**Background**

A chain of hot-pot restaurants wants a food delivery robot in the figure of a waitress. She carries one tray from kitchen to table, tells the guests that the food is there, and goes back when they touch a key. The chain runs the robots itself, pays for their repairs and has only hand tools on site. A magnetic guide strip, 30 x 1 mm, and 125 kHz position cards are already in its floors.

**Goals**

- Carry 10 kg on one tray: an unlit table stove of 250 x 260 mm with its pot, and a 116 mm bowl beside it.
- Serve with the carrying surface 850 to 1,000 mm above the floor.
- Reach 0.7 m/s on the level and creep smoothly with soup aboard.
- Work an 8-hour shift on one charge, at 24 V and 50 W on average.
- Get three years of daily shifts from a set of batteries.
- Let staff reach batteries, fuses and electronics without taking off the outer body.

**Constraints**

- At most 700 mm wide, 800 mm long and 1,750 mm high. It must turn on the spot within a 1.1 m circle.
- At most 55 kg empty.
- Full load on a 1:12 door ramp: climb, stop and stay put.
- With emergency stop pressed or power lost, stop within 0.5 m from full speed on the level. One person must still be able to wheel it away.
- Stay upright, empty or loaded, when tilted 10 degrees any way.
- Stop for people, and for feet and bags on the floor.
- Indoor use on greasy floors, with spilt broth and daily wiping. Surfaces under food must be food-safe.
- 120 robots a year, as a mid-priced product: cost matters, but so does a tidy figure.
- The maker is a general machine builder that cuts, bends, welds, machines, casts, moulds, forms, prints and coats, in house or through local suppliers, and assembles electronics.

# The design

**A tall figure with the load out in front**

The tray hangs ahead of the body, so balance comes first. I allow 42.5 kg for the empty robot, but adding up my pieces gives nearer 48.5 kg, so I size with the heavier figure. With 10 kg aboard that is 58.5 kg, or 574 N. A 1:12 ramp pulls back with 574 x 0.083 = 48 N, and I add 8 N for rolling.

Driven wheels at the back and casters in front would be the simplest base. But the robot turns about its driven axle. With that axle 187 mm behind the middle, the tray's corners would sweep a circle of about 1.25 m. With the driven wheels in the middle they sweep 0.91 m, inside the 1.1 m allowed. So I put two driven wheels in the middle, 460 mm apart, and four casters round them. The front casters pivot 215 mm ahead, under the load, and the rear ones 187 mm behind.

Six wheels on rigid mounts don't work. Trailing, the casters touch 190 mm ahead of the axle and 212 mm behind it. At the foot of a 1:12 ramp the driven wheels would hang (190 x 212 / 402) / 12 = 8.3 mm clear. Each drive therefore sits on a trailing arm, 110 mm long, that lets its wheel drop 13 mm. It can rise only 4 mm, so over the ramp's crest the robot rides on its rubber buffers and one pair of casters. There it rocks from one pair to the other. Whether the soup stays in its pot is to be tested, and whether the arms can rise the full 8.3 mm without loosening the stance must be worked out before release.

**Grip against balance**

The arm's spring has 2.5 mm wire and a rate of 13.4 N/mm. Squeezed from 46.5 to 33 mm it gives 180 N. Half of that reaches the tyre, plus 23 N of the drive's own weight: 113 N. The ramp then needs a friction of 56 / 226 = 0.25. I count on oil-proof NBR tyres to find that on a greasy floor, and have to test it.

A stiffer spring would grip better, but it also lifts the casters. I estimate the loaded centre of mass at 26 mm ahead of the axle and 452 mm high. The rear casters lift at a braking force of (574 x 164 - 226 x 190) / 452 = 113 N. The brakes and rolling give 83 N, so they stay down. That holds only with a 4.8 kg steel block under the base plate, between the rear casters. Without it the same sum gives about 68 N, and an emergency stop could pitch the soup forward. Braking also pushes each trailing arm up and takes 38 x 53 / 110 = 18 N off its tyre, which helps to keep the rear casters down but costs grip.

Each wheel has a 24 V, 25 W motor with a 20:1 planetary gearhead: 1.47 N m rated and 3 N m peak at the wheel. A 106 mm wheel at 150 rpm runs at 0.83 m/s. The two give 2 x 1.47 / 0.053 = 55 N continuously against the ramp's 56 N, and twice that for a short time. The gearhead's own bearings carry the wheel. They are good for 400 N, against 113 N on the level and at most 574 / 2 = 287 N on a crest that is crossed squarely. The tyre's middle lies 39 mm out from the gearhead's face, past the shaft's end, so the supplier must confirm the rating there.

A brake that needs current to hold would let go on the ramp when the power fails, so springs close this one and current opens it. At 0.1 N m it holds 0.1 x 20 / 0.053 = 38 N per tyre, 75 N in all. A release button opens both brakes with the motors dead, so that a stopped robot can be pushed away as long as its batteries still give 18 V.

**Arms that carry soup**

The worst load on the tray is a guest leaning on its front rim. With the casters trailing, as on arrival, the rear ones lift at (574 x 164 - 226 x 190) / 208 = 246 N and the tray dips, which warns an adult but can scald a child; the wider stance below must answer for that. I size the arms for this lean. The rim is 378 mm ahead of the upright part of the arm, which makes 93 N m. Payload and tray add (98 + 30) x 0.22 = 28, so the sum is 121 N m.

Load-bearing plastic arms would save two parts. A 60 x 2 ABS tube would see 24 MPa, but all of it would pass through glued elbows, and plastic creeps. I run a bent 20 x 2 steel tube inside each arm instead. If one arm takes everything, it sees 121,000 / 464 = 261 MPa, so I choose S355, which leaves something for a guest who presses on. Just after reversing, the front casters touch 240 mm ahead and the lean can reach 434 N, which only both arms together can take. At one corner a single tube would see (434 x 378 + 28,000) / 464 = 414 MPa and bend. With the skirt grown to 700 mm the front casters touch about 46 mm further ahead and the lean can reach (574 x 260 - 226 x 286) / 112 = 755 N, so stronger tubes, and the frame that holds them, must be worked out for the final stance. The shells only have to look like arms.

The tubes hang in a welded shoulder frame on a 30 x 30 x 2 spine, which sees about 79 MPa at its weakest cross hole, and 125 MPa in the 434 N lean. Four 20 x 20 posts carry it down to a 6 mm steel base plate and leave room between them for the harness. Laser-cut plates and sawn tube need no tooling at 120 a year.

The tray is vacuum-formed PC-ABS with a turned-down rim. A 1 mm stainless liner lies in it on food-grade silicone, and an aluminium cradle under it spreads the load to the arms. Steel sleeves inside the tubes stop the tray bolts from crushing them.

**Skirt, bodice and face**

Laid-up fibreglass takes hours of hand work per shell. A skirt vacuum formed in halves would have a seam 800 mm long in the path of spilt broth. I have skirt, neck and head rotationally moulded in nylon with 3 mm walls: cheap moulds, hollow shapes, no seams. The bodice must open for service, so it is two vacuum-formed ABS halves. Small covers are sintered nylon. Only the elbows are injection moulded: all four halves are one shape, so one small tool makes 480 a year.

The skirt is 607 mm across and its hem clears the floor by 20 mm. Twelve 10 mm holes under a hood at the waist let warm air out. Nylon also lets a radar on the base plate look through the skirt for feet and bags, so the paint must hold no metal. Four ultrasonic sensors in a box under the tray watch the space above. The strip sensor and the card reader hang 25 mm above the floor, ahead of the axle.

**Batteries, leads and the hatch**

A shift takes 50 x 8 = 400 Wh. Two LiFePO4 blocks of 12.8 V and 30 Ah hold 768 Wh and weigh 6.4 kg. Lead-acid of the same energy, at about 35 Wh/kg, would weigh 22 kg and break the mass limit. At 52 % discharge I expect over 2,000 shifts.

Batteries, fuses, relay and the boards on the mast face a rear opening of 244 x 450 mm behind one hatch with eight screws. The harness climbs between the posts to a plug at the waist. Tray leads run down inside the arm shells, and motor leads have a loop for the arm's travel.

We build upward: drives, casters and hem on the base plate, then mast, batteries and board panel, then the skirt lowered over them. Frame, arms, head, bodice and tray follow. In service the casters come off from below, as does each drive once a nut on top of the base plate is off, and the bodice's back opens with nine screws.

**Against the brief**

- Payload and tray: met by calculation, with 28,000 / 464 = 60 MPa in a single arm tube of 355 MPa steel; the 428 x 282 mm liner takes stove and bowl.
- Surface height: met, 906 mm.
- Speed: met by calculation, 0.83 m/s; smoothness with soup at 0.3 m/s is to be tested.
- Shift: met by calculation, with 48 % of the charge left at 50 W. Battery life: to be tested.
- Access: met through the hatch for batteries, fuses and the boards on the mast. Met for the touch screen: held from within, it would need the bodice's back off, so four screws hold it from outside, on a foam seal. Met for the eye boards, behind a taped visor, and the sonar unit, in a box on two screws. Missed for the three buttons on the back, whose nuts lie inside the bodice, and for the touch key, whose screws lie behind the tray's rim: they need a fixing from outside too. To be tested for the radar, which lies half a metre in from the hatch.
- Size: met, 607 x 711 x 1,554 mm. Turning circle: met, 0.91 m.
- Mass: to be weighed; my higher figure is 48.5 kg, which leaves 6.5 kg for the wider base, its added weight and the stronger tubes.
- Ramp: the brakes hold 75 N against 48 N. Climbing runs the motors about 1 % over their continuous rating, and about 12 % if the empty robot grows to 55 kg (638 x 0.083 + 9 = 62 N), so it's for short ramps. To be tested.
- Emergency stop: 83 / 58.5 = 1.42 m/s², or 0.24 m, plus the delay; I estimate 0.36 m where the floor gives a friction of 75 / (226 - 36) = 0.39, to be tested.
- Wheeling it away: about 30 N with the stop pressed or the robot switched off, to be tested. Missed with dead batteries, a blown fuse or the breaker off, since the brakes need current to open. Both need a hand release, with a sprung grip on the skirt above the hatch; whether so small a brake comes with one must be checked with its maker.
- 10 degree tilt: I estimate that it falls from 15 degrees; to be tested.
- Obstacles: missed, since nothing backs up the sensors, which are themselves to be tested. There is no bumper: pressure-sensitive edges on hem and tray must open the stop circuit. Beside the wider skirt the tray's can be at most 800 - 711 - 46 = 43 mm deep, and from full speed the robot runs on for 0.36 m, so the sensors must first slow it to a speed still to be worked out.
- Food and cleaning: stainless liner and food-grade silicone under the food; wiping and spills are to be tested.
- Finding the way and serving: strip sensor, card reader, speaker and touch key are in the model; reading strip and cards from 25 mm up, and being heard in a full restaurant, are to be tested.
- Cost: not costed.

The weak spot is a hard shove. At the shoulder, about 60 N sideways or 40 N backward (about 29 N just after reversing, when the rear casters touch 162 mm behind the axle) starts to tip the empty robot, and the skirt leaves little room for a wider stance. So it must grow towards the 700 mm allowed, with casters and driven wheels further out and more weight low in the base. On the empty robot's 476 N, 46 mm more on each side adds only (476 - 226) x 46 / 1,105 = 10 N to either shove, so whether all this is enough within 55 kg has to be worked out. Once one wheel lifts, the other carries more than its bearings' 400 N. A far lighter push makes it lean half a degree on to a buffer. The chest has no heat shield, so the stove must stay unlit. On each driver board, like plugs for supply and motor could be swapped, so the supply's has a pitch of 4.2 mm and the motor's one of 5.08 mm.

The wider stance with its added weight, the stronger arm tubes and their frame, the contact edges, the brakes' hand release and the outside fixings of buttons and touch key aren't in the model that follows yet, and the trailing arms' rise is still open. Please hold its release until they are settled.

design.py (build123d, millimetres) builds the pieces and their assembly, and ends with product, the parts list, where each made piece names the folder of its shop programs. Its other words: bodies: what moves as one, the first standing still; joins: how the copies of a body hold; joints: a tree, each at 0 in the pose drawn; holds_by: the pair that keeps a setting, or hand, or load; stops: copies that meet at the end of a range; couples: gears, screws, belts and cables; rolls: how it runs on the floor; springs: their two ends; cables: drawn only; order: each copy with the way it comes from, and how far; show: about six seconds of the product at work; along: threaded on before the wire is fixed; in_place: wound, tied or threaded where it sits; carries: the load of its use; yearly: how many are made in a year; spec: the ratings, loads, sizes and flows of such a product; drives: what moves each axis; tools: tool points with their payload; unit: two parts of one bought reducer or screw. Part 1 of 4:

FILE: design.py
"""Waitress robot: a tape-following food carrier with one tray. It faces -y; its left side is +x."""

import math
from functools import cache

from build123d import *


UP, DOWN, LEFT, RIGHT, FORE, AFT = (0, 0, 1), (0, 0, -1), (1, 0, 0), (-1, 0, 0), (0, -1, 0), (0, 1, 0)
SIDES = (1, -1)
ON_FLOOR = (Align.CENTER, Align.CENTER, Align.MIN)
HANGING = (Align.CENTER, Align.CENTER, Align.MAX)
CLEAR = {3: 3.4, 4: 4.5, 5: 5.5, 6: 6.6}  # ISO 273 clearance holes
PITCH = {3: 0.5, 4: 0.7, 5: 0.8, 6: 1, 8: 1.25, 10: 1.5}
CLINCH = {4: (5.4, 7.9)}  # self-clinching nut: shank, body
RIVNUT_FLANGE, RIVNUT_D = 1, {3: 5, 4: 6, 5: 7}  # blind rivet nuts
COUNTERSINK = {3: 6.8, 4: 9, 6: 13.5}  # for the heads of ISO 10642 screws
INSERT_D, INSERT_L = 5, 6  # M4 heat-set insert
WALL = 3
BOND = 0.2  # glue line
COVER_HOLE = 5  # for an M4 screw in a formed cover
BEND_R = 1  # inside radius of a fold, in thicknesses
EDGE_BREAK = 0.3  # on both faces of the base plate and the tray cradle, round their outlines and windows


def corners(x, y):
    return [(sx * x, sy * y) for sx in SIDES for sy in SIDES]


def polar(radius, angle):
    return radius * math.cos(math.radians(angle)), radius * math.sin(math.radians(angle))


def circle_of(radius, count, first=45):
    return [polar(radius, first + 360 * k / count) for k in range(count)]


# Drive unit, along its axle from the carrier's inner face
TRACK, WHEEL_D, WHEEL_W = 460, 106, 32
AXLE_Z, CARRIER_X = WHEEL_D / 2, 192
GEAR_RATIO, GEAR_D, GEAR_L, MOTOR_D, MOTOR_L, ENCODER_D, ENCODER_L = 20, 60, 48, 58, 75, 44, 18
PILOT_D, PILOT_H, SHOULDER_AT, SHAFT_D, SHAFT_L, KEY_W, KEYWAY_TO = 40, 3, 5, 14, 35, 5, 9.3  # 60 mm planetary gearhead: pilot h7, DIN 6885 key 5 x 5
BRAKE_D, BRAKE_L, BRAKE_DISC = 50, 28, (36, 3)  # spring-applied, 0.1 N m on the rotor: 38 N at each tyre
GEAR_HOLES = circle_of(26, 4)
CARRIER_W, CARRIER_T, CARRIER_R, SWING_H, SWING_L, GUIDE_SLOT = 66, 20, 10, 24, 110, (15, 11)
FLANGE_D, FLANGE_AT, FLANGE_T, SPIGOT_D, SPIGOT_L, SPIGOT_PLAY = 44, 26, 6, 24, 4, 0.04
HUB_HOLES, END_THREAD_L, END_WASHER = circle_of(17, 4), 16, (20, 5.3, 1.5)
HUB_D, HUB_LIP_D, HUB_LIP_W, HUB_POCKET_D, HUB_WEB_T = 88, 93, 2, 78, 6
FLANGE_END = FLANGE_AT + FLANGE_T + SPIGOT_L
WHEEL_AT = TRACK / 2 - WHEEL_W / 2 - CARRIER_X
HUB_WEB_AT = FLANGE_AT + FLANGE_T - WHEEL_AT
TYRE_W, TYRE_R = WHEEL_W - HUB_LIP_W, 4
GUIDE_D, GUIDE_L, GUIDE_THREAD_L, GUIDE_HEAD = 10, 70, 13, (16, 7)  # ISO 7379, M8
PIVOT_D, PIVOT_L, PIVOT_THREAD_L, PIVOT_HEAD = 12, 30, 16, (18, 9)  # ISO 7379, M10
BUSH_D, BUSH_PRESS, BUSH_BORE, BUSH_FLANGE_D, BUSH_FLANGE_T, BUSH_END_PLAY = 16, 0.06, 12.1, 22, 9, 0.2
BUSH_SHANK = PIVOT_L - BUSH_END_PLAY - BUSH_FLANGE_T
PIVOT_BLOCK, PIVOT_SCREW_Y, PIVOT_SCREW_DEPTH = (20, 40, 60), 12, 14
DROOP, BUMP = 6.9, 2  # degrees: the wheel drops 13, of which the foot of a 1:12 ramp asks 8; it rises 4, the last 3 into the bump stop
BUMP_STOP_H, BUMP_STUD_L = 13, 6  # 1 above the carrier, so that the drive wheel carries the robot as soon as it leans
BUFFER_D, BUFFER_T, GUIDE_WASHER = 20, 5, (18, 8.4, 2)
SPRING_WIRE, SPRING_D, SPRING_COILS, SPRING_FREE = 2.5, 18, 8, 46.5  # it presses its tyre on the floor with 113 N

# Chassis
BASE_D, BASE_Z, BASE_T = 510, 100, 6
BASE_TOP, GUIDE_Z = BASE_Z + BASE_T, BASE_Z - GUIDE_WASHER[2]
SPRING_SEAT = AXLE_Z + SWING_H / 2
SPRING_L = GUIDE_Z - SPRING_SEAT
GUIDES = [(s * (CARRIER_X + CARRIER_T / 2), -SWING_L / 2) for s in SIDES]
PIVOTS = [(s * (CARRIER_X - BUSH_FLANGE_T - PIVOT_BLOCK[0] / 2), -SWING_L) for s in SIDES]
PIVOT_BLOCK_Z, BUMP_STOPS = BASE_Z - PIVOT_BLOCK[2], [(x, 0) for x, _ in GUIDES]
WHEEL_SLOT, WHEEL_GAP = (60, 84), 3
BASE_WINDOW, BASE_WINDOWS = (56, 84), [(s * 130, -18) for s in SIDES]
REAR_CASTER, FRONT_CASTER = (130, 187), (75, -215)  # as far out as they can swivel inside the hem; the front pair stands well ahead, under the tray's load
CASTERS, CASTER_D, CASTER_W, CASTER_TRAIL = [(s * x, y) for s in SIDES for x, y in (REAR_CASTER, FRONT_CASTER)], 75, 25, 25
CASTER_PLATE, CASTER_PLATE_T, CASTER_HOLES, CASTER_LOBE, CASTER_ROOM = 60, 2.5, corners(24, 24), 68, 120
STRIP_Y, READER_Y, SENSOR_GAP, FLOOR_SENSOR_H = -132, -72, 25, 17
HANGER_W, HANGER_HALF, HANGER_FOOT, HANGER_HOLE_X, SENSOR_HOLE_X, LEAD_HOLE = 34, 33, 76, 68, 19, 12
HANGER_DROP = BASE_Z - SENSOR_GAP - FLOOR_SENSOR_H
RADAR, RADAR_Y, RADAR_HOLES, RADAR_SOCKET, RADAR_SOCKET_Z = (50, 20, 44), -218, [(s * 16, 0) for s in SIDES], (10, 6, 6), 30
GROMMET_HOLE, GROMMET_BORE, MOTOR_GROMMET = 20, 17, (130, 52)
GROMMETS = [*[(s * MOTOR_GROMMET[0], MOTOR_GROMMET[1]) for s in SIDES], (0, READER_Y), (0, STRIP_Y)]
BATTERY, BATTERY_Y, BATTERY_POLE = (181, 77, 167), 148, (78, 26)  # LiFePO4 block, 12.8 V 30 Ah
SHEET_T, POLE_D, POLE_H = 2, 12, 4
BATTERY_PLAY, BATTERY_TRAY_W, BATTERY_TRAY_H = 1.5, 226, 20
BATTERY_OFFSET, BATTERY_TRAY_HALF = BATTERY[1] / 2 + BATTERY_PLAY / 2, BATTERY[1] + 1.5 * BATTERY_PLAY + SHEET_T / 2
STRAP_W, STRAP_HOLE_X, PAD_T, PAD_SQUEEZED, PAD_L = 30, 105, 10, 7, 170
BATTERY_Z = BASE_TOP + SHEET_T
STRAP_H = BATTERY[2] + PAD_SQUEEZED + SHEET_T
WEIGHT, WEIGHT_R, WEIGHT_Y = (120, 86, 60), 10, 194  # the counterweight hangs between the rear casters, clear of their swing
WEIGHT_HOLES, WEIGHT_THREAD_L = [(s * 42, 0) for s in SIDES], 14
WEIGHT_PIN_HOLES, WEIGHT_PIN_L, WEIGHT_PIN_OUT = [(0, s * 26) for s in SIDES], 16, 5

# Board panel, upright on the mast and facing the hatch; places on it are (u, v) from its middle, as seen from behind
DECK, DECK_R, DECK_T, DECK_Z, DECK_SCREWS_V = (240, 264), 12, 3, 426, (-98, 43)
RAIL_V, RAIL_L, RAIL_H, RAIL_HOLE_U, MODULE_W, MODULE_L, MODULE_H = -8, 190, 7.5, 86, 18, 84, 66  # EN 60715 top-hat rail 35 x 7.5
CHARGE_FUSE_U, FUSE_U, BREAKER_U, RELAY_U, BLOCK_U, BLOCK_W, BLOCK_H = -66, -45, -24, -3, 42, 66, 44
DIODE_U, DIODE_W = -87, 14
SWITCHED_U, PLUS_U, MINUS_U = (BLOCK_U + k * BLOCK_W / 3 for k in (-1, 0, 1))  # the terminal block's three potentials
RAIL_TOP = DECK_T + RAIL_H

# Boards
BOARD_T, BOARD_HOLE, STANDOFF_D, STANDOFF_L = 1.6, 3.2, 4.2, 12
MAIN_BOARD, MAIN_AT = (190, 72), (0, 88)
MAIN_HOLES = [*corners(90, 31), (0, 31), (0, -31)]
MAIN_PLUGS = {**{name: (u, 28) for name, u in {"key": -60, "screen": -40, "stop": -18, "button": 18, "eyes": 40, "sonar": 60}.items()},
              **{name: (u, -28) for name, u in {"left encoder": -58, "charger": -44, "strip": -30, "voice": -13, "relay": 10, "reader": 25, "power": 42, "right encoder": 58, "radar": 76}.items()},
              "left driver": (-78, -18), "right driver": (78, -18)}
DRIVER_BOARD, DRIVERS_AT, DRIVER_HOLES = (56, 70), [(-s * 76, -98) for s in SIDES], corners(23, 30)
DRIVER_PLUGS = {"power": (0, 27), "motor": (0, -27), "brake": (12, -27), "signal": (-20, 0)}
VOICE_BOARD, VOICE_AT, VOICE_HOLES, VOICE_SOCKET_V, VOICE_SOCKET = (44, 56), (0, -98), corners(18, 24), 22, (13, 6, 7)

# Mast and upper frame
WAIST_Z, POST, POST_WALL, POST_OFFSET = 850, 20, 1.5, 30
FOOT, FOOT_T, FOOT_HOLES = (140, 100), 4, corners(58, 38)
POSTS, POST_Z = corners(POST_OFFSET, POST_OFFSET), BASE_TOP + FOOT_T
WAIST_PLATE_D, WAIST_PLATE_T, SPINE_FOOT_T, WAIST_HOLES = 124, 6, 6, circle_of(52, 4, 0)
POST_L = WAIST_Z - WAIST_PLATE_T - POST_Z
DECK_Y, DECK_SCREWS = POST_OFFSET + POST / 2 + RIVNUT_FLANGE, [(s * POST_OFFSET, v) for s in SIDES for v in DECK_SCREWS_V]
WAIST_RING_D, WAIST_RING_T = 148, 10
PLUG, PLUG_Y, PLUG_WINDOW, PLUG_NOSE, SOCKET_ENDS = (36, 14, 16), 24, (46, 24), (32, 10, 10), (-20, 16)
BAR, BAR_WALL, BAR_L, BAR_Z = 30, 2, 452, 1105
ARM_X, ARM_Y, ELBOW_Z = 208, -20, 887
SPINE_Z = WAIST_Z + SPINE_FOOT_T
SPINE_L = BAR_Z - BAR / 2 - SPINE_Z
NECK_Y, HEAD_FLOOR_Z, NECK_PLATE_D, NECK_PLATE_T, NECK_HOLE, NECK_HOLE_Y, NECK_HOLES = 3, 1302, 84, 4, 22, 26, circle_of(35, 4)
NECK_SPACER, NECK_PAD_T = (9, 4.3, 6), 6  # each neck screw clamps plate, spacer and rivet nut, steel on steel; the pad, squeezed to 4, holds the neck up against the head
NECK_SPACER_HOLE = NECK_SPACER[0] + 0.5
NECK_PLATE_TOP = HEAD_FLOOR_Z - RIVNUT_FLANGE - NECK_SPACER[2]
NECK_PLATE_Z = NECK_PLATE_TOP - NECK_PLATE_T
NECK_POST_Y, NECK_POST_Z, NECK_POST_SCREWS = ARM_Y + BAR / 2 + RIVNUT_FLANGE + POST / 2, 1030, (1045, BAR_Z)
NECK_POST_L = NECK_PLATE_Z - NECK_POST_Z
TUBE_D, TUBE_WALL, TUBE_R, TUBE_HOLE, TUBE_REACH = 20, 2, 40, 20.2, 312
PIN_D, HEAD_PASS, TUBE_PLUG_T = 5, 9, 2  # ISO 8752 pin
TUBE_RISE = BAR_Z + BAR / 2 + 3 - ELBOW_Z

# Skirt: height above the floor, radius. Stripes, apron and stars are paint and are left off.
SKIRT = [(62, 303), (130, 303), (210, 293), (350, 256), (500, 199), (650, 136), (760, 95), (820, 80), (860, 71)]
SKIRT_Z, SKIRT_EDGE_R = SKIRT[0][0], 7
SKIRT_TOP = SKIRT[-1][0]  # it slides 7 into the torso, which takes up the moulding's scatter in height
SKIRT_TOP_HOLE, SKIRT_MOUTH, SKIRT_SCREW_R = 130, 538, 279
HEM_D, HEM_Z, HEM_H = 592, 22, 38
TRIM_W, TRIM_H, TRIM_UNDER, TRIM_GRIP = 5, 8, 2, 0.1  # rubber over the hem's cut edge
BRACKET_ANGLES, BRACKET_W, BRACKET_T, BRACKET_HOLE_R, BRACKET_LEG_R, BRACKET_TAB = range(30, 360, 60), 30, 3, 243, 260, 24
HATCH, HATCH_Z, HATCH_R, HATCH_LAP, HATCH_SCREW_PITCH, SEAL_T = (244, 450), 330, 20, 22, 195, 1.5
HATCH_SEAT = RIVNUT_FLANGE + WALL + 0.04  # of its screws; a formed wall comes out full
HATCH_HOLE, HATCH_WASHER, HATCH_SCREW_L = 7.5, (12, 1), 12  # the screws move apart in the hatch as the nylon skirt swells, and their washers cover the holes
CHARGE_Z, CHARGE_ANGLE, CHARGE_D, CHARGE_NOSE, PANEL_FLANGE = 360, 46, 16, 10, 2
VENT_Z, VENT_D, VENT_PITCH = 815, 10, 14  # the warm air of boards and batteries leaves under the waist ring, and fresh air comes in at the hem
HOOD, HOOD_LAP, HOOD_T, HOOD_R, HOOD_RISE = (68, 56), 7, 2, 5, (14, 7)  # it stands off the skirt so far at its mouth and at its top
GRILLE_Z, GRILLE_D, GRILLE_T, GRILLE_HOLE, GRILLE_PITCH = 520, 90, 2, 3, 7
CUP_D, CUP_L, SPEAKER_HOLE, SPEAKER_D, SPEAKER_DEPTH, DRAIN_D, DRAIN_TILT = 68, 20, 68.6, 57, 12, 2.5, 30

# Torso, from the waist on its seam: height, half width, front, back, fullness, widest line
TORSO = [(-10, 81, -60, 100, 2.1, 0), (30, 85, -58, 97, 2.1, 0), (80, 98, -58, 95, 2.2, 0), (140, 117, -77, 96, 2.3, 0), (190, 138, -103, 98, 2.4, 0),
         (225, 157, -112, 100, 2.4, 0), (265, 174, -99, 100, 2.4, 0), (305, 175, -72, 96, 2.4, 0), (345, 153, -46, 88, 2.3, 0), (380, 119, -31, 78, 2.2, 0)]
TORSO_GAP, SEAM_GAP = 3, 0.5  # the torso is two formed halves with a seam down its sides
SLEEVE_R, SLEEVE_Z, SLEEVE_FLANK_R, SLEEVE_HEM = 47, 263, 112, 214
YOKE_R, YOKE_Z, YOKE_X, YOKE_BLEND = 44, 259, 120, 16
NECKLINE_Z, NECKLINE_FRONT, NECKLINE_BACK, NECKLINE_X = 371, 327, 362, 126
PANEL_Y, PANEL_DRAFT, PANEL_DEPTH, PANEL_R = 107, 10, 70, 16
SCREEN_Z, SCREEN_PANEL, SWITCH_PANEL, SWITCH_PANEL_Z = 252, (228, 128), (52, 170), 128
SCREEN, SCREEN_WINDOW, SCREEN_WINDOW_R, SCREEN_HOLES = (190, 112, 8), (166, 98), 9, corners(90, 36)
STOP_Z, STOP_D, BUTTON_Z, RELEASE_Z, BUTTON_D = 102, 22, 146, 177, 19
SHELL_POSTS = [(102, BAR_Z - WAIST_Z), (-102, BAR_Z - WAIST_Z), (0, 62)]
SPACER_D, SPACER_L, SPACER_THREAD_L = 10, PANEL_Y - WALL - BAR / 2, 12
STRIP_W, STRIP_LAP, STRIP_T, STRIP_FROM, STRIP_TO, BOSS_D, BOSS_L = 90, 18, 2.5, 22, 205, 12, 8
SHOULDER_STRIP_W, SHOULDER_STRIP_FROM, SHOULDER_STRIP_TO, SLEEVE_SCREW = 76, 245, 355, (25, 50)  # the screw by elevation and bearing
STRIP_EDGE, SHOULDER_STRIP_EDGE = [(STRIP_FROM, 43), (STRIP_TO, 37)], [(277, 28), (342, 22), (342, -22)]  # corners by height and bearing
SEAM_SCREWS = [(z, 90 - s * angle) for s in SIDES for z, angle in ((45, 58), (155, 63))]  # height, bearing
COLLAR_LAP, COLLAR_GAP = 14, 1.2  # the collar lies under the neckline, and meets the head in a joint under the chin
COLLAR = [(374, 112, -31, 77, 2.2, 5), (380, 92, -30, 76, 2.1, 12), (387, 72, -29, 75, 2, 18), (395, 58, -28, 74, 2, 22), (404, 52, -27, 73, 2, 23),
          (420, 49, -26, 72, 2, 23), (436, 48, -25, 71, 2, 23), (HEAD_FLOOR_Z - WAIST_Z, 47, -24, 70, 2, 23)]

# Head: a ball behind; in front, from its centre toward the face: distance, half width, chin, crown, fullness, widest line
HEAD_Z, HEAD_R, NECK_D, THROAT_R, HEAD_EDGE_R = 1428, 121, 94, 20, 5
HEAD = [(-30, 117, -117, 117, 2, 0), (0, HEAD_R, -HEAD_R, HEAD_R, 2, 0), (30, 117, -115, 116, 2.1, 0), (60, 108, -103, 100, 2.7, -2), (82, 101, -95, 81, 3.6, -6), (99, 96, -90, 69, 4.4, -9)]
FACE_Y, FACE_R, FACE_EDGE_R = 97, 700, 6
VISOR, VISOR_Z, VISOR_R, VISOR_T, VISOR_PLAY, VISOR_LEDGE = (176, 140), -10, 38, 3, 0.8, 6
CAP_W, CAP_Z, CAP_BACK, CAP_T = 110, 82, 59, 2
CREST_H, CREST_R, CREST_FLANK, CREST_ENDS, CREST_LEAN = 3, 116, 50, ((-90, 76), (74, 96)), 18  # its radius at the cap's edge; the feet of its ends in y and z; degrees
EAR_Z, EAR_SEAT, EAR_ROOT_D, EAR_D, EAR_TIP_D, EAR_H, EAR_DISC_D, EAR_GROOVE, EAR_HOLE = 8, 123, 100, 84, 68, 19, 48, 3, 25
WELL_Y, WELL_DRAFT, EYE_SPACER_L, EYE_PLUG_HOLE, HAND_HOLE = 69, 2, 6, 22, 86
EYE_Y = WELL_Y + RIVNUT_FLANGE + EYE_SPACER_L
EYE_BOARD, EYE_BOARD_R, EYE_X, EYE_PITCH = (79, 118), 30, 30, (6.6, 8)  # of the dot matrix, only the LEDs of the ring-shaped eye are fitted
EYE_HOLES, EYE_PLUGS = [(-18, 50), (-18, -50), (42, 0)], {"in": (34, 19), "out": (34, -19)}

# Arms
UPPER_ARM_L, ARM_WALL = 160, 2  # stock tube 60 x 2
ELBOW_R, CUFF_D, CUFF_L, SOCKET_D, SOCKET_L = 37, 65, 38, 60, 7
FOREARM_L, FOREARM_D, WRIST_D, HAND_FROM, SHELL_BORE = 322, 56, 46, 198, 20.4
SPIDER_T, SPIDER_WEB, SPIDER_AT, PEG_D, PEG_HOLE, PEG_AT, ELBOW_LIP = 6, 3, 46, 3, 3.2, 3.5, 3
THUMB_Y, THUMB_W, THUMB_X, THUMB_T, THUMB_HOOK, THUMB_H = 288, 44, 26, 4, 10, 62
KEY, KEY_Z, KEY_HOLES, KEY_WINDOW = (100, 88, 11), 31, [(14, 0), (-14, 0)], 40
KEY_SOCKET, KEY_SOCKET_Y, KEY_POCKET, CHANNEL, ARM_LEAD_Y, ARM_LEAD_HOLE = (12, 10, 10), 272, (32, 12), (20, 12), 160, 14

# Tray
TRAY, TRAY_Y, TRAY_Z, TRAY_H, TRAY_R, TRAY_DRAFT = (462, 316), -240, 901, 35, 14, 3
RIM_W, RIM_R, TRAY_WELL_R = 12, 5.5, 7
LINER, LINER_T, LINER_R, LINER_BED = (428, 282), 1, 8, 0.5
BOX, BOX_Y, BOX_Z, BOX_R, BOX_DRAFT, PAN_EDGE_R = (383, 115), -283, 805, 9, 3, 6
SONAR_Z, SONAR_PITCH, SONAR_D, SONAR_FACE_D = 858, 86, 20, 24
SONARS = [(k - 1.5) * SONAR_PITCH for k in range(4)]
CRADLE_T, CRADLE_EARS, CRADLE_BACK, CRADLE_BACK_Y, CRADLE_WINDOW = 4, (436, 126), (340, 150), -175, (120, 80)
CRADLE_Z, CRADLE_SINK = TRAY_Z - CRADLE_T, 0.3  # its screws lie so far under its face, and the tray slides in over them
BOX_H = CRADLE_Z - BOX_Z - 1
TRAY_BOLTS_Y, BOX_POSTS, NOTCH_X, NOTCH_D, NOTCH_DROP = (-244, -318), [(s * 165, -256) for s in SIDES], -140, 10, 3
TRAY_BOLTS = [(s * ARM_X, y) for s in SIDES for y in TRAY_BOLTS_Y]
CRUSH_SLEEVE, CRUSH_HOLE = (7, 5.2, 17.5), 7.2  # it stands against the arm tube's upper wall, so a tray bolt can't flatten the tube
CRUSH_Z = ELBOW_Z + math.sqrt((TUBE_D / 2 - TUBE_WALL) ** 2 - (CRUSH_SLEEVE[0] / 2) ** 2) - CRUSH_SLEEVE[2]
SONAR_UNIT, SONAR_UNIT_Y, UNIT_SOCKET = (90, 44, 20), -256, (13, 6, 6)
UNIT_SOCKETS = [*[(x / 4, -12) for x in SONARS], (-30, 10)]
LINER_TOP = TRAY_Z + WALL + LINER_BED + LINER_T

# The meal
STOVE, STOVE_AT, POT_D, POT_H, BOWL_D, BOWL_H, BOWL_AT = (250, 260, 82), (-76, -248), 226, 54, 116, 48, (138, -262)


# ---------------------------------------------------------------- shapes that several pieces share


def facing(origin, way, x_dir=None):
    """A plane at origin whose z points along way."""
    return Plane(origin, x_dir or (AFT if abs(Vector(way).X) > 0.99 else Vector(LEFT) - Vector(way) * Vector(way).X), way)


def place(origin, way=UP, x_dir=None):
    return Location(facing(origin, way, x_dir))


def between(rows, at):
    """The row at any station, on a smooth curve through the rows."""
    k = max(i for i in range(len(rows) - 1) if i == 0 or rows[i][0] <= at)
    step = rows[k + 1][0] - rows[k][0]
    t = (at - rows[k][0]) / step

    def rate(i, c):
        a, b = rows[max(i - 1, 0)], rows[min(i + 1, len(rows) - 1)]
        return step * (b[c] - a[c]) / (b[0] - a[0])

    return [(1 - t) ** 2 * ((1 + 2 * t) * rows[k][c] + t * rate(k, c)) + t * t * ((3 - 2 * t) * rows[k + 1][c] + (t - 1) * rate(k + 1, c)) for c in range(1, len(rows[0]))]


def skin_point(rows, at, angle):
    half, low, high, full, mid = between(rows, at)
    c, s = polar(1, angle)
    r = (abs(c) ** full + abs(s) ** full) ** (-1 / full)
    return Vector(half * r * c, mid + r * s * (high - mid if s > 0 else mid - low), at)


def skin_normal(rows, at, angle):
    around = skin_point(rows, at, angle + 1) - skin_point(rows, at, angle - 1)
    return around.cross(skin_point(rows, at + 1, angle) - skin_point(rows, at - 1, angle)).normalized()


def skin_section(rows, at, depth=0, plane=Plane.XY):
    """The outline at one station of the surface that lies depth under the skin."""
    points = []
    for angle in range(75, 435, 10):
        normal = skin_normal(rows, at, angle)
        points.append(plane.from_local_coords(skin_point(rows, at, angle) - Vector(normal.X, normal.Y) * depth / (1 - normal.Z**2)))
    return Wire([Edge.make_spline(points, periodic=True, parameters=list(range(len(points) + 1)))])


def skin(rows, depth=0, plane=Plane.XY, past=0, count=28):
    first, last = rows[0][0] - past, rows[-1][0] + past
    return Solid.make_loft([skin_section(rows, first + (last - first) * k / (count - 1), depth, plane) for k in range(count)])


def turned(*profile):
    """A solid of revolution about z from (diameter, z) corners."""
    with BuildPart() as part:
        with BuildSketch(Plane.XZ):
            with BuildLine():
                Polyline([(d / 2, z) for d, z in profile], close=True)
            make_face()
        revolve()
    return part.part


def drafted(size, radius, height, draft, edge, depth=0, plane=Plane.XY):
    """A block that widens from its rounded floor on the plane; with depth, the room inside a wall so thick."""
    with BuildPart() as part:
        for z in (depth, height + depth):
            grow = z * math.tan(math.radians(draft)) - depth / math.cos(math.radians(draft))
            with BuildSketch(plane.offset(z)):
                RectangleRounded(size[0] + 2 * grow, size[1] + 2 * grow, radius + grow)
        loft(ruled=True)
        fillet(part.faces().sort_by(Axis(plane.origin, plane.z_dir))[0].edges(), edge - depth)
    return part.part


def folded(line, width, thickness=SHEET_T):
    """A bent strip, centred on y, from the corners of its middle line in x and z."""
    with BuildPart() as part:
        with BuildSketch(Plane.XZ):
            with BuildLine():
                FilletPolyline(line, radius=(BEND_R + 0.5) * thickness)
            trace(line_width=thickness)
        extrude(amount=width / 2, both=True)
    return part.part


def box_tube(size, wall, length):
    with BuildPart() as part:
        with BuildSketch():
            Rectangle(size, size)
            Rectangle(size - 2 * wall, size - 2 * wall, mode=Mode.SUBTRACT)
        extrude(amount=length)
    return part.part


def tapped_hole(thread, depth):
    """What a tap and its drill take out of a blind hole under z = 0."""
    core = thread - PITCH[thread]
    return turned((0, 0), (thread, 0), (thread, -depth), (core, -depth), (core, -depth - 4), (0, -depth - 4 - 0.3 * core))


def blind_hole(d, depth):
    """What a drill takes out under z = 0, with its point."""
    return turned((0, 0), (d, 0), (d, -depth), (0, -depth - 0.3 * d))


def spacer(d, length, thread, thread_l):
    with BuildPart() as part:
        Cylinder(d / 2, length, align=ON_FLOOR)
        chamfer(part.edges().filter_by(GeomType.CIRCLE), 0.5)
        with Locations(place((0, 0, 0), DOWN), place((0, 0, length))):
            add(tapped_hole(thread, thread_l), mode=Mode.SUBTRACT)
    return part.part


def bare_board(size, holes):
    with BuildPart() as part:
        with BuildSketch():
            RectangleRounded(*size, 3)
            with Locations(holes):
                Circle(BOARD_HOLE / 2, mode=Mode.SUBTRACT)
        extrude(amount=BOARD_T)
    return part.part


def ring(d, bore, height):
    return turned((bore, 0), (d, 0), (d, height), (bore, height))


# ---------------------------------------------------------------- drive unit


def make_motor_carrier():
    """A trailing arm with the gearhead's seat at the origin. Turned over, it serves the other side."""
    with BuildPart() as part:
        with BuildSketch() as outline:
            RectangleRounded(CARRIER_W, CARRIER_W, CARRIER_R)
            with Locations((-SWING_L / 2, 0)):
                SlotCenterToCenter(SWING_L, SWING_H)
            fillet([v for v in outline.vertices() if abs(v.X + CARRIER_W / 2) + abs(abs(v.Y) - SWING_H / 2) < 0.01], CARRIER_R)
            with Locations(GEAR_HOLES):
                Circle(CLEAR[5] / 2, mode=Mode.SUBTRACT)
        extrude(amount=CARRIER_T)
        for x, d in ((0, PILOT_D), (-SWING_L, BUSH_D)):  # both H7
            with Locations(place((x, 0, 0), DOWN)):
                CounterSinkHole(d / 2, d / 2 + 0.5, counter_sink_angle=90)
        with BuildSketch(Plane.XZ):
            with Locations((-SWING_L / 2, CARRIER_T / 2)):
                SlotOverall(*GUIDE_SLOT)
        extrude(amount=SWING_H, both=True, mode=Mode.SUBTRACT)
    return part.part


def make_pivot_block():
    with BuildPart() as part:
        Box(*PIVOT_BLOCK, align=ON_FLOOR)
        with Locations(place((0, 0, AXLE_Z - PIVOT_BLOCK_Z), LEFT)):
            Hole(5)
        with Locations([(0, s * PIVOT_SCREW_Y, PIVOT_BLOCK[2]) for s in SIDES]):
            add(tapped_hole(6, PIVOT_SCREW_DEPTH), mode=Mode.SUBTRACT)
    return part.part


def make_pivot_bush():  # greased on assembly
    d = BUSH_D + BUSH_PRESS
    return turned((BUSH_BORE, BUSH_SHANK - 0.4), (BUSH_BORE + 0.8, BUSH_SHANK), (d - 1, BUSH_SHANK), (d, BUSH_SHANK - 0.5), (d, 0), (BUSH_FLANGE_D, 0), (BUSH_FLANGE_D, -BUSH_FLANGE_T), (BUSH_BORE, -BUSH_FLANGE_T))


def make_wheel_spring():
    return ring(SPRING_D, SPRING_D - 2 * SPRING_WIRE, SPRING_L)


def make_droop_buffer():
    return ring(BUFFER_D, GUIDE_D - 0.5, BUFFER_T)


def make_bump_stop():
    return turned((0, BUMP_STUD_L), (5, BUMP_STUD_L), (6, BUMP_STUD_L - 0.5), (6, 0), (BUFFER_D, 0), (BUFFER_D, 1 - BUMP_STOP_H), (BUFFER_D - 2, -BUMP_STOP_H), (0, -BUMP_STOP_H))


def make_wheel_flange():
    """Keyed on the gearhead's shaft and drawn against its shoulder; the gearhead's own two ball bearings carry the wheel."""
    face, end, spigot = FLANGE_AT + FLANGE_T, FLANGE_END, SPIGOT_D - SPIGOT_PLAY
    with BuildPart() as part:
        add(turned((SHAFT_D, SHOULDER_AT + 0.5), (SHAFT_D + 1, SHOULDER_AT), (SPIGOT_D - 1, SHOULDER_AT), (SPIGOT_D, SHOULDER_AT + 0.5), (SPIGOT_D, FLANGE_AT),
                   (FLANGE_D, FLANGE_AT), (FLANGE_D, face), (spigot, face), (spigot, end - 0.5), (spigot - 1, end), (SHAFT_D, end)))
        with BuildSketch():
            Rectangle(KEYWAY_TO, KEY_W, align=(Align.MIN, Align.CENTER))
            with Locations(HUB_HOLES):
                Circle(2)
        extrude(amount=end, mode=Mode.SUBTRACT)
    return part.part


def make_wheel_hub():
    web, pocket = HUB_WEB_AT + HUB_WEB_T, HUB_POCKET_D
    with BuildPart() as part:
        add(turned((pocket, 0), (HUB_LIP_D, 0), (HUB_LIP_D, HUB_LIP_W), (HUB_D, HUB_LIP_W), (HUB_D, WHEEL_W - 1), (HUB_D - 2, WHEEL_W), (pocket, WHEEL_W), (pocket, web),
                   (SPIGOT_D, web), (SPIGOT_D, HUB_WEB_AT + 0.5), (SPIGOT_D + 1, HUB_WEB_AT), (pocket, HUB_WEB_AT)))
        with Locations([(x, y, web) for x, y in HUB_HOLES]):
            Hole(CLEAR[4] / 2)
    return part.part


def make_tyre():
    with BuildPart() as part:
        add(ring(WHEEL_D, HUB_D, TYRE_W))
        fillet(part.edges().filter_by(GeomType.CIRCLE).sort_by(SortBy.RADIUS)[-2:], TYRE_R)
    return part.part


def make_gearhead():
    with BuildPart() as part:
        add(turned((12, -GEAR_L), (GEAR_D, -GEAR_L), (GEAR_D, 0), (PILOT_D - 0.02, 0), (PILOT_D - 0.02, PILOT_H), (32, PILOT_H), (32, -1), (17, -1), (17, -12), (44, -12), (44, 4 - GEAR_L), (12, 4 - GEAR_L)))
        with Locations(GEAR_HOLES):
            Hole(2.5, 11)
    return part.part


def make_gearhead_output():
    with BuildPart() as part:
        add(turned((0, -28), (42, -28), (42, -12.1), (16.94, -12.1), (16.94, SHOULDER_AT), (SHAFT_D - 0.02, SHOULDER_AT), (SHAFT_D - 0.02, SHAFT_L - 0.5), (SHAFT_D - 1, SHAFT_L), (0, SHAFT_L)))
        with BuildSketch(Plane.XY.offset(-28)):
            with Locations(circle_of(13.5, 3)):
                Circle(8)
        extrude(amount=-14)
        with BuildSketch(Plane.YZ):
            with Locations((0, (SHOULDER_AT + SHAFT_L) / 2)):
                SlotOverall(25, KEY_W - 0.02, rotation=90)
        extrude(amount=KEYWAY_TO - 0.3)
        with Locations((0, 0, SHAFT_L)):
            Hole(2.5, END_THREAD_L)
    return part.part


def make_motor_stator():
    with BuildPart() as part:
        add(turned((8, 0), (MOTOR_D, 0), (MOTOR_D, 2 - MOTOR_L), (MOTOR_D - 4, -MOTOR_L), (8, -MOTOR_L), (8, 6 - MOTOR_L), (38, 6 - MOTOR_L), (38, -6), (8, -6)))
        with Locations((-MOTOR_D / 2, 0, 14 - MOTOR_L)):
            Box(10, 14, 16)  # lead socket
    return part.part


def make_motor_rotor():
    d, disc, tail = 7.94, -MOTOR_L - 3, -MOTOR_L - BRAKE_L - 11
    return turned((0, 18), (10, 18), (10, 5), (d, 5), (d, -6.1), (14, -6.1), (14, -10), (36.5, -10), (36.5, -54), (17, -54), (17, 6.1 - MOTOR_L), (d, 6.1 - MOTOR_L),
                  (d, disc), (BRAKE_DISC[0], disc), (BRAKE_DISC[0], disc - BRAKE_DISC[1]), (d, disc - BRAKE_DISC[1]), (d, tail + 4), (22, tail + 4), (22, tail), (0, tail))


def make_motor_brake():
    """Its springs clamp the disc on the rotor unless its coil has current."""
    room, front, back = BRAKE_DISC[0] + 2, -2.9, -3.1 - BRAKE_DISC[1]
    with BuildPart() as part:
        add(turned((10, 0), (BRAKE_D, 0), (BRAKE_D, -BRAKE_L), (10, -BRAKE_L), (10, back), (room, back), (room, front), (10, front)))
        with Locations((-BRAKE_D / 2, 0, -BRAKE_L / 2)):
            Box(10, 8, 10)  # lead socket
    return part.part


def make_encoder():
    with BuildPart() as part:
        add(turned((0, -ENCODER_L), (ENCODER_D, -ENCODER_L), (ENCODER_D, 0), (ENCODER_D - 4, 0), (ENCODER_D - 4, 5 - ENCODER_L), (0, 5 - ENCODER_L)))
        with Locations((-ENCODER_D / 2 - 3, 0, -ENCODER_L / 2)):
            Box(8, 14, 10)  # lead socket
    return part.part


def shoulder_screw(d, length, thread_l, head):
    """ISO 7379, with its shoulder on z = 0 and its thread above."""
    thread, end = d - 2, -length - head[1]
    with BuildPart() as part:
        add(turned((0, thread_l), (thread - 1, thread_l), (thread, thread_l - 0.5), (thread, 0), (d - 0.02, 0), (d - 0.02, -length), (head[0], -length), (head[0], end), (0, end)))
        with BuildSketch(Plane.XY.offset(end)):
            RegularPolygon(d / 4, 6, major_radius=False)
        extrude(amount=4, mode=Mode.SUBTRACT)
    return part.part


def make_caster_plate():
    with BuildPart() as part:
        with BuildSketch():
            RectangleRounded(CASTER_PLATE, CASTER_PLATE, 6)
            with Locations(CASTER_HOLES):
                Circle(CLEAR[6] / 2, mode=Mode.SUBTRACT)
        extrude(amount=-CASTER_PLATE_T)
        add(turned((0, -1), (42, -1), (42, -8), (12, -8), (12, -17.1), (22, -17.1), (22, -20), (0, -20)))
    return part.part


def make_caster_fork():
    axle = CASTER_D / 2 - BASE_Z
    with BuildPart() as part:
        with BuildSketch(Plane.YZ):
            with BuildLine():
                Polyline((-16, -14), (17, -14), (CASTER_TRAIL + 9, axle), (CASTER_TRAIL + 5, axle - 8), (CASTER_TRAIL - 7, axle - 8), close=True)
            make_face()
        extrude(amount=CASTER_W / 2 + 3.5, both=True)
        with Locations((0, 0, -17)):
            Box(CASTER_W + 1, CASTER_D + 10, BASE_Z, align=HANGING, mode=Mode.SUBTRACT)
        add(turned((12.1, -8.1), (46, -8.1), (46, -17), (12.1, -17)))
        Cylinder(6.05, 40, mode=Mode.SUBTRACT)
        with Locations(place((0, CASTER_TRAIL, axle), LEFT)):
            Cylinder(4, CASTER_W + 11)
    return part.part


def make_caster_wheel():
    with BuildPart() as part:
        Cylinder(CASTER_D / 2, CASTER_W)
        fillet(part.edges().filter_by(GeomType.CIRCLE), 5)
        with Locations(place((0, 0, CASTER_W / 2 - 4)), place((0, 0, 4 - CASTER_W / 2), DOWN)):
            add(ring(54, 20, 4), mode=Mode.SUBTRACT)
        Hole(4.05)
    return part.part


# ---------------------------------------------------------------- chassis

HANGER_SCREWS = [(s * HANGER_HOLE_X, y) for y in (STRIP_Y, READER_Y) for s in SIDES]
BASE_TAPPED = {8: GUIDES, 6: [*[(x + u, y + v) for x, y in CASTERS for u, v in CASTER_HOLES], *FOOT_HOLES, *BUMP_STOPS],
               5: [*[polar(BRACKET_HOLE_R, angle) for angle in BRACKET_ANGLES], *[(s * STRAP_HOLE_X, BATTERY_Y) for s in SIDES]], 4: HANGER_SCREWS}
PIVOT_SCREWS = [(x, y + s * PIVOT_SCREW_Y) for x, y in PIVOTS for s in SIDES]
WEIGHT_SCREWS, WEIGHT_PINS = ([(x, WEIGHT_Y + y) for x, y in holes] for holes in (WEIGHT_HOLES, WEIGHT_PIN_HOLES))
STANDOFFS = [*[(x + v, y + u) for x, y in DRIVERS_AT for u, v in DRIVER_HOLES], *[(at[0] + u, at[1] + v) for at, holes in ((MAIN_AT, MAIN_HOLES), (VOICE_AT, VOICE_HOLES)) for u, v in holes]]
RAIL_SCREWS, RADAR_SCREWS = [(s * RAIL_HOLE_U, RAIL_V) for s in SIDES], [(x, RADAR_Y + y) for x, y in RADAR_HOLES]
HALF_T = SHEET_T / 2
LEG_X, TAB_X, SHELF_Z = BRACKET_LEG_R - BRACKET_HOLE_R, HEM_D / 2 - SHEET_T - 0.4 - BRACKET_T / 2 - BRACKET_HOLE_R, SKIRT_Z - RIVNUT_FLANGE - BRACKET_T / 2 - BASE_TOP
BRACKET_LINE = [(-12, BRACKET_T / 2), (LEG_X, BRACKET_T / 2), (LEG_X, SHELF_Z), (TAB_X, SHELF_Z), (TAB_X, SKIRT_Z - BRACKET_TAB - BASE_TOP)]
HANGER_LINE = [(-HANGER_FOOT, -HALF_T), (-HANGER_HALF, -HALF_T), (-HANGER_HALF, HALF_T - HANGER_DROP), (HANGER_HALF, HALF_T - HANGER_DROP), (HANGER_HALF, -HALF_T), (HANGER_FOOT, -HALF_T)]
STRAP_HALF = BATTERY[0] / 2 + BATTERY_PLAY + HALF_T
STRAP_LINE = [(-BATTERY_TRAY_W / 2, HALF_T), (-STRAP_HALF, HALF_T), (-STRAP_HALF, STRAP_H - HALF_T), (STRAP_HALF, STRAP_H - HALF_T), (STRAP_HALF, HALF_T), (BATTERY_TRAY_W / 2, HALF_T)]
BATTERY_TRAY_LINE = [(-BATTERY_TRAY_HALF, BATTERY_TRAY_H), (-BATTERY_TRAY_HALF, HALF_T), (BATTERY_TRAY_HALF, HALF_T), (BATTERY_TRAY_HALF, BATTERY_TRAY_H)]


def make_base_plate():
    with BuildPart() as part:
        with BuildSketch():
            Circle(BASE_D / 2)
            with Locations(CASTERS):
                RectangleRounded(CASTER_LOBE, CASTER_LOBE, 10)
            with Locations([(s * ((TRACK - WHEEL_W + WHEEL_SLOT[0]) / 2 - WHEEL_GAP), 0) for s in SIDES]):
                RectangleRounded(*WHEEL_SLOT, 6, mode=Mode.SUBTRACT)
            with Locations(BASE_WINDOWS):
                RectangleRounded(*BASE_WINDOW, 12, mode=Mode.SUBTRACT)
            for d, spots in ((GROMMET_HOLE, GROMMETS), (CLEAR[4], RADAR_SCREWS), (CLEAR[5], WEIGHT_PINS), *BASE_TAPPED.items()):
                with Locations(spots):
                    Circle(d / 2, mode=Mode.SUBTRACT)
        extrude(amount=BASE_T)
        with Locations([(x, y, BASE_T) for x, y in PIVOT_SCREWS + WEIGHT_SCREWS]):  # the cones square the pivot blocks and the counterweight
            CounterSinkHole(CLEAR[6] / 2, COUNTERSINK[6] / 2, counter_sink_angle=90)
    return part.part


def make_counterweight():
    """With the batteries it balances the tray, so that the rear casters stay down when the brakes close."""
    with BuildPart() as part:
        with BuildSketch():
            RectangleRounded(*WEIGHT[:2], WEIGHT_R)
        extrude(amount=WEIGHT[2])
        with Locations([(x, y, WEIGHT[2]) for x, y in WEIGHT_HOLES]):
            add(tapped_hole(6, WEIGHT_THREAD_L), mode=Mode.SUBTRACT)
        with Locations([(x, y, WEIGHT[2]) for x, y in WEIGHT_PIN_HOLES]):
            add(blind_hole(PIN_D, WEIGHT_PIN_L - WEIGHT_PIN_OUT), mode=Mode.SUBTRACT)
    return part.part


def make_hem_ring():
    return ring(HEM_D, HEM_D - 2 * SHEET_T, HEM_H)


def make_hem_trim():
    with BuildPart() as part:
        with BuildSketch(Plane.XZ):
            with Locations((HEM_D / 2 - HALF_T, TRIM_H / 2 - TRIM_UNDER)):
                RectangleRounded(TRIM_W, TRIM_H, TRIM_UNDER)
            with Locations((HEM_D / 2 - HALF_T, TRIM_H / 2)):
                Rectangle(SHEET_T - 2 * TRIM_GRIP, TRIM_H, mode=Mode.SUBTRACT)
        revolve()
    return part.part


def make_hem_bracket():
    with BuildPart() as part:
        add(folded(BRACKET_LINE, BRACKET_W, BRACKET_T))
        with Locations((0, 0), (SKIRT_SCREW_R - BRACKET_HOLE_R, 0)):
            Hole(CLEAR[6] / 2)
    return part.part

def make_sensor_hanger():
    with BuildPart() as part:
        add(folded(HANGER_LINE, HANGER_W))
        Hole(LEAD_HOLE / 2)
        with Locations([(s * x, 0) for x in (SENSOR_HOLE_X, HANGER_HOLE_X) for s in SIDES]):
            Hole(CLEAR[4] / 2)
    return part.part


def floor_sensor(length, width):
    with BuildPart() as part:
        with BuildSketch():
            RectangleRounded(length, width, 3)
        extrude(amount=-FLOOR_SENSOR_H)
        with Locations([(s * SENSOR_HOLE_X, 0) for s in SIDES]):
            Hole(2, 9)
        Cylinder(4.5, 6, align=ON_FLOOR)  # lead socket
    return part.part


def make_low_sensor():
    """A radar on the front of the base plate. It looks through the nylon skirt, whose paint has no metal in it, for feet, bags and seats under the sonars' beam."""
    with BuildPart() as part:
        Box(*RADAR, align=ON_FLOOR)
        fillet(part.edges().filter_by(Axis.Z), 3)
        with Locations([place((x, y, 0), DOWN) for x, y in RADAR_HOLES]):
            Hole(2, 9)
        with Locations((0, (RADAR[1] + RADAR_SOCKET[1]) / 2, RADAR_SOCKET_Z)):
            Box(*RADAR_SOCKET)
    return part.part


def make_battery():
    with BuildPart() as part:
        Box(*BATTERY, align=ON_FLOOR)
        fillet(part.edges(), 3)
        with Locations([(s * BATTERY_POLE[0], -BATTERY_POLE[1], BATTERY[2]) for s in SIDES]):
            Cylinder(POLE_D / 2, POLE_H, align=ON_FLOOR)
    return part.part


def make_terminal_boot():
    return turned((POLE_D - 0.4, 0), (POLE_D + 4, 0), (POLE_D + 3, POLE_H + 3), (4, POLE_H + 3), (4, POLE_H + 1), (POLE_D - 0.4, POLE_H + 1))


def make_battery_tray():
    with BuildPart() as part:
        add(folded(BATTERY_TRAY_LINE, BATTERY_TRAY_W))
        with Locations([(0, s * STRAP_HOLE_X) for s in SIDES]):
            Hole(CLEAR[5] / 2)
    return part.part


def make_battery_strap():
    with BuildPart() as part:
        add(folded(STRAP_LINE, STRAP_W))
        with Locations([(s * STRAP_HOLE_X, 0) for s in SIDES]):
            Hole(CLEAR[5] / 2)
    return part.part


def make_battery_pad():
    with BuildPart() as part:
        with BuildSketch():
            RectangleRounded(PAD_L, STRAP_W, 3)
        extrude(amount=PAD_T)
    return part.part


def make_board_panel():
    with BuildPart() as part:
        with BuildSketch():
            RectangleRounded(*DECK, DECK_R)
            for d, spots in ((CLEAR[5], DECK_SCREWS), (STANDOFF_D, STANDOFFS), (CLINCH[4][0], RAIL_SCREWS)):
                with Locations(spots):
                    Circle(d / 2, mode=Mode.SUBTRACT)
        extrude(amount=DECK_T)
    return part.part


def make_main_board():
    return bare_board(MAIN_BOARD, MAIN_HOLES)


def make_driver_board():
    return bare_board(DRIVER_BOARD, DRIVER_HOLES)


def make_voice_board():
    with BuildPart() as part:
        add(bare_board(VOICE_BOARD, VOICE_HOLES))
        with Locations([(0, s * VOICE_SOCKET_V, BOARD_T) for s in SIDES]):
            Box(*VOICE_SOCKET, align=ON_FLOOR)
        with Locations((0, 0, BOARD_T)):
            Box(20, 20, 3, align=ON_FLOOR)
    return part.part


def make_rail():
    with BuildPart() as part:
        with BuildSketch(Plane.YZ):
            with BuildLine():
                half = [(0, 0), (13.5, 0), (13.5, RAIL_H - 1), (17.5, RAIL_H - 1), (17.5, RAIL_H), (12.5, RAIL_H), (12.5, 1), (0, 1)]
                Polyline(half, close=True)
            make_face()
            mirror(about=Plane.YZ)
        extrude(amount=RAIL_L / 2, both=True)
        with Locations([(s * RAIL_HOLE_U, 0) for s in SIDES]):
            Hole(CLEAR[4] / 2)
    return part.part


def rail_module(width, height, lever=False):
    """A DIN 43880 case; its two feet catch under the rail's lips."""
    with BuildPart() as part:
        with BuildSketch(Plane.YZ):
            with BuildLine():
                half = [(0, 0), (17.5, 0), (17.5, -1), (17, -1), (17, -1.4), (18.5, -4), (MODULE_L / 2, -4), (MODULE_L / 2, height - 22), (22.5, height - 22), (22.5, height), (0, height)]
                Polyline(half, close=True)
            make_face()
            mirror(about=Plane.YZ)
        extrude(amount=width / 2, both=True)
        if lever:
            with Locations((0, 6, height)):
                Box(width - 6, 8, 9, align=ON_FLOOR)
    return part.part


# ---------------------------------------------------------------- mast and upper frame


def make_mast_foot():
    with BuildPart() as part:
        with BuildSketch():
            RectangleRounded(*FOOT, 10)
            with Locations(FOOT_HOLES):
                Circle(CLEAR[6] / 2, mode=Mode.SUBTRACT)
            with Locations(POSTS):
                Circle(4, mode=Mode.SUBTRACT)  # vents
        extrude(amount=FOOT_T)
    return part.part


def make_mast_post():
    """All four are drilled alike; the rear two take the board panel's rivet nuts."""
    with BuildPart() as part:
        add(box_tube(POST, POST_WALL, POST_L))
        with Locations([place((0, POST / 2, DECK_Z + v - POST_Z), AFT) for v in DECK_SCREWS_V]):
            Hole(RIVNUT_D[5] / 2, POST / 2)
    return part.part


def make_waist_plate():
    with BuildPart() as part:
        with BuildSketch():
            Circle(WAIST_PLATE_D / 2)
            with Locations(WAIST_HOLES):
                Circle(3, mode=Mode.SUBTRACT)
            with Locations((0, PLUG_Y)):
                RectangleRounded(PLUG[0] + 0.4, PLUG[1] + 0.4, 2, mode=Mode.SUBTRACT)
        extrude(amount=WAIST_PLATE_T)
    return part.part


def make_spine_foot():
    with BuildPart() as part:
        with BuildSketch():
            Circle(WAIST_PLATE_D / 2)
            with Locations(WAIST_HOLES):
                Circle(CLEAR[6] / 2, mode=Mode.SUBTRACT)
            with Locations((0, PLUG_Y)):
                RectangleRounded(*PLUG_WINDOW, 3, mode=Mode.SUBTRACT)
            with Locations((0, ARM_Y)):
                Circle(4, mode=Mode.SUBTRACT)  # vent
        extrude(amount=SPINE_FOOT_T)
    return part.part


def make_waist_ring():  # foam that centres the skirt's top on the mast
    return ring(WAIST_RING_D, WAIST_PLATE_D + BOND, WAIST_RING_T)


def latches(half, z, barb):
    """Two barbs that stand out from faces at y = half and -half, and catch upward at z."""
    with BuildPart() as part:
        with BuildSketch(Plane.YZ):
            Polygon((0, z), (-half - barb, z), (-half, z - 3), (0, z - 3), align=None)
            mirror(about=Plane.YZ)
        extrude(amount=5, both=True)
    return part.part


def make_waist_socket():
    """It snaps into the waist plate with its leads before the skirt goes on, and stays there."""
    low, high = SOCKET_ENDS
    with BuildPart() as part:
        with BuildSketch(Plane.XY.offset(low)):
            RectangleRounded(*PLUG[:2], 2)
        extrude(amount=high - low)
        Box(PLUG[0] + 6, PLUG[1] + 6, 2, align=ON_FLOOR)
        add(latches(PLUG[1] / 2, -WAIST_PLATE_T, 0.7))
        with Locations((0, 0, high)):
            Box(PLUG_NOSE[0] + 0.2, PLUG_NOSE[1] + 0.2, PLUG_NOSE[2], align=HANGING, mode=Mode.SUBTRACT)
        with Locations((0, 0, high - 4)):  # for the plug's latches
            Box(11, PLUG[1], 4, align=HANGING, mode=Mode.SUBTRACT)
    return part.part


def make_waist_plug():
    with BuildPart() as part:
        with BuildSketch():
            RectangleRounded(*PLUG[:2], 2)
        extrude(amount=PLUG[2])
        Box(*PLUG_NOSE, align=HANGING)
        add(latches(PLUG_NOSE[1] / 2, -4, 0.6))
    return part.part


def make_spine():
    with BuildPart() as part:
        add(box_tube(BAR, BAR_WALL, SPINE_L))
        with Locations(place((0, -BAR / 2, WAIST_Z + SHELL_POSTS[2][1] - SPINE_Z), FORE)):
            CounterBoreHole(CLEAR[4] / 2, HEAD_PASS / 2, BAR / 2)
        with Locations(place((0, BAR / 2, NECK_POST_SCREWS[0] - SPINE_Z), AFT)):
            Hole(RIVNUT_D[5] / 2, BAR / 2)
    return part.part


def make_shoulder_bar():
    with BuildPart() as part:
        with BuildSketch(Plane.YZ):
            Rectangle(BAR, BAR)
            Rectangle(BAR - 2 * BAR_WALL, BAR - 2 * BAR_WALL, mode=Mode.SUBTRACT)
        extrude(amount=BAR_L / 2, both=True)
        with Locations([(s * ARM_X, 0) for s in SIDES]):
            Hole(TUBE_HOLE / 2)
        with Locations([place((s * ARM_X, 0, 0), AFT) for s in SIDES]):
            Hole(PIN_D / 2)
        with Locations([place((x, -BAR / 2, 0), FORE) for x, _ in SHELL_POSTS[:2]]):
            CounterBoreHole(CLEAR[4] / 2, HEAD_PASS / 2, BAR / 2)
        with Locations(place((0, BAR / 2, 0), AFT)):
            Hole(RIVNUT_D[5] / 2, BAR / 2)
    return part.part


def make_neck_post():
    """It comes with the head and neck already screwed on, and is screwed to the frame from behind."""
    with BuildPart() as part:
        add(box_tube(POST, POST_WALL, NECK_POST_L))
        with Locations([place((0, POST / 2, z - NECK_POST_Z), AFT) for z in NECK_POST_SCREWS]):
            CounterBoreHole(CLEAR[5] / 2, (HEAD_PASS + 1) / 2, POST / 2)
    return part.part


def make_neck_plate():
    with BuildPart() as part:
        with BuildSketch():
            Circle(NECK_PLATE_D / 2)
            with Locations(NECK_HOLES):
                Circle(CLEAR[4] / 2, mode=Mode.SUBTRACT)
            with Locations((0, NECK_HOLE_Y)):
                Circle(GROMMET_HOLE / 2, mode=Mode.SUBTRACT)
        extrude(amount=NECK_PLATE_T)
    return part.part


def make_neck_pad():
    with BuildPart() as part:
        with BuildSketch():
            Circle(NECK_PLATE_D / 2 + 1)
            for d, x, y in neck_bores(NECK_SPACER_HOLE):
                with Locations((x, y)):
                    Circle(d / 2, mode=Mode.SUBTRACT)
        extrude(amount=NECK_PAD_T)
    return part.part


def make_arm_tube():
    """From the elbow's corner: up to the shoulder bar, and forward under the tray."""
    with BuildPart() as part:
        with BuildLine():
            FilletPolyline((0, 0, TUBE_RISE), (0, 0, 0), (0, -TUBE_REACH, 0), radius=TUBE_R)
        with BuildSketch(Plane.XY.offset(TUBE_RISE)):
            Circle(TUBE_D / 2)
            Circle(TUBE_D / 2 - TUBE_WALL, mode=Mode.SUBTRACT)
        sweep()
        with Locations(place((0, 0, BAR_Z - ELBOW_Z), AFT)):
            Cylinder(PIN_D / 2, 2 * TUBE_D, mode=Mode.SUBTRACT)
        with Locations([(0, y - ARM_Y) for y in TRAY_BOLTS_Y]):
            Cylinder(CLEAR[5] / 2, 2 * TUBE_D, mode=Mode.SUBTRACT)
            Cylinder(CRUSH_HOLE / 2, TUBE_D, align=HANGING, mode=Mode.SUBTRACT)
    return part.part


def make_shell_post():
    return spacer(SPACER_D, SPACER_L, 4, SPACER_THREAD_L)


# ---------------------------------------------------------------- skirt


def on_skirt(z, angle, lift=0):
    """The plane that touches the skirt's outside at that height and bearing, lifted off it."""
    radius, slope = between(SKIRT, z)[0], (between(SKIRT, z + 1)[0] - between(SKIRT, z - 1)[0]) / 2
    normal = Vector(*polar(1, angle), -slope).normalized()
    return Plane(Vector(*polar(radius, angle), z) + normal * lift, (*polar(1, angle + 90), 0), normal)


@cache
def bell(depth=0):
    """The skirt's outer body; with depth, the body that lies so far inside it."""
    first, last, count = SKIRT_Z - 10, SKIRT_TOP + 10, 28
    points = [on_skirt(first + (last - first) * k / count, 0, -depth).origin for k in range(count + 1)]
    points = [(p.X, p.Z) for p in points]
    with BuildPart() as part:
        with BuildSketch(Plane.XZ) as profile:
            with BuildLine():
                Spline(points)
                Polyline(points[-1], (0, points[-1][1]), (0, points[0][1]), points[0])
            make_face()
            with Locations((0, (SKIRT_Z + SKIRT_TOP) / 2)):
                Rectangle(2 * HEM_D, SKIRT_TOP - SKIRT_Z - 2 * max(depth, 0), mode=Mode.INTERSECT)
            fillet(profile.vertices().sort_by(Axis.X)[-2:], SKIRT_EDGE_R - max(depth, 0))
        revolve()
    return part.part


def beside(bearing, x, heights):
    """Height and bearing of the spots on the skirt that lie x to either side of a bearing."""
    return [(z, bearing + s * math.degrees(math.asin(x / between(SKIRT, z)[0]))) for z in heights for s in SIDES]


SKIRT_SCREWS = [polar(SKIRT_SCREW_R, angle) for angle in BRACKET_ANGLES]
HATCH_SCREWS = [*beside(90, (HATCH[0] + HATCH_LAP) / 2, [HATCH_Z + k * HATCH_SCREW_PITCH for k in (-1, 0, 1)]), *[(HATCH_Z + s * (HATCH[1] + HATCH_LAP) / 2, 90) for s in SIDES]]
VENTS = [spot for k in (0.5, 1.5) for spot in beside(90, k * VENT_PITCH, [VENT_Z + row * VENT_PITCH for row in (-1, 0, 1)])]
BACK = facing((0, 0, HATCH_Z), AFT, RIGHT)


def skirt_mouth():  # scalloped where the casters swivel
    with BuildSketch() as mouth:
        Circle(SKIRT_MOUTH / 2)
        with Locations(CASTERS):
            Circle(CASTER_ROOM / 2)
    return mouth.sketch
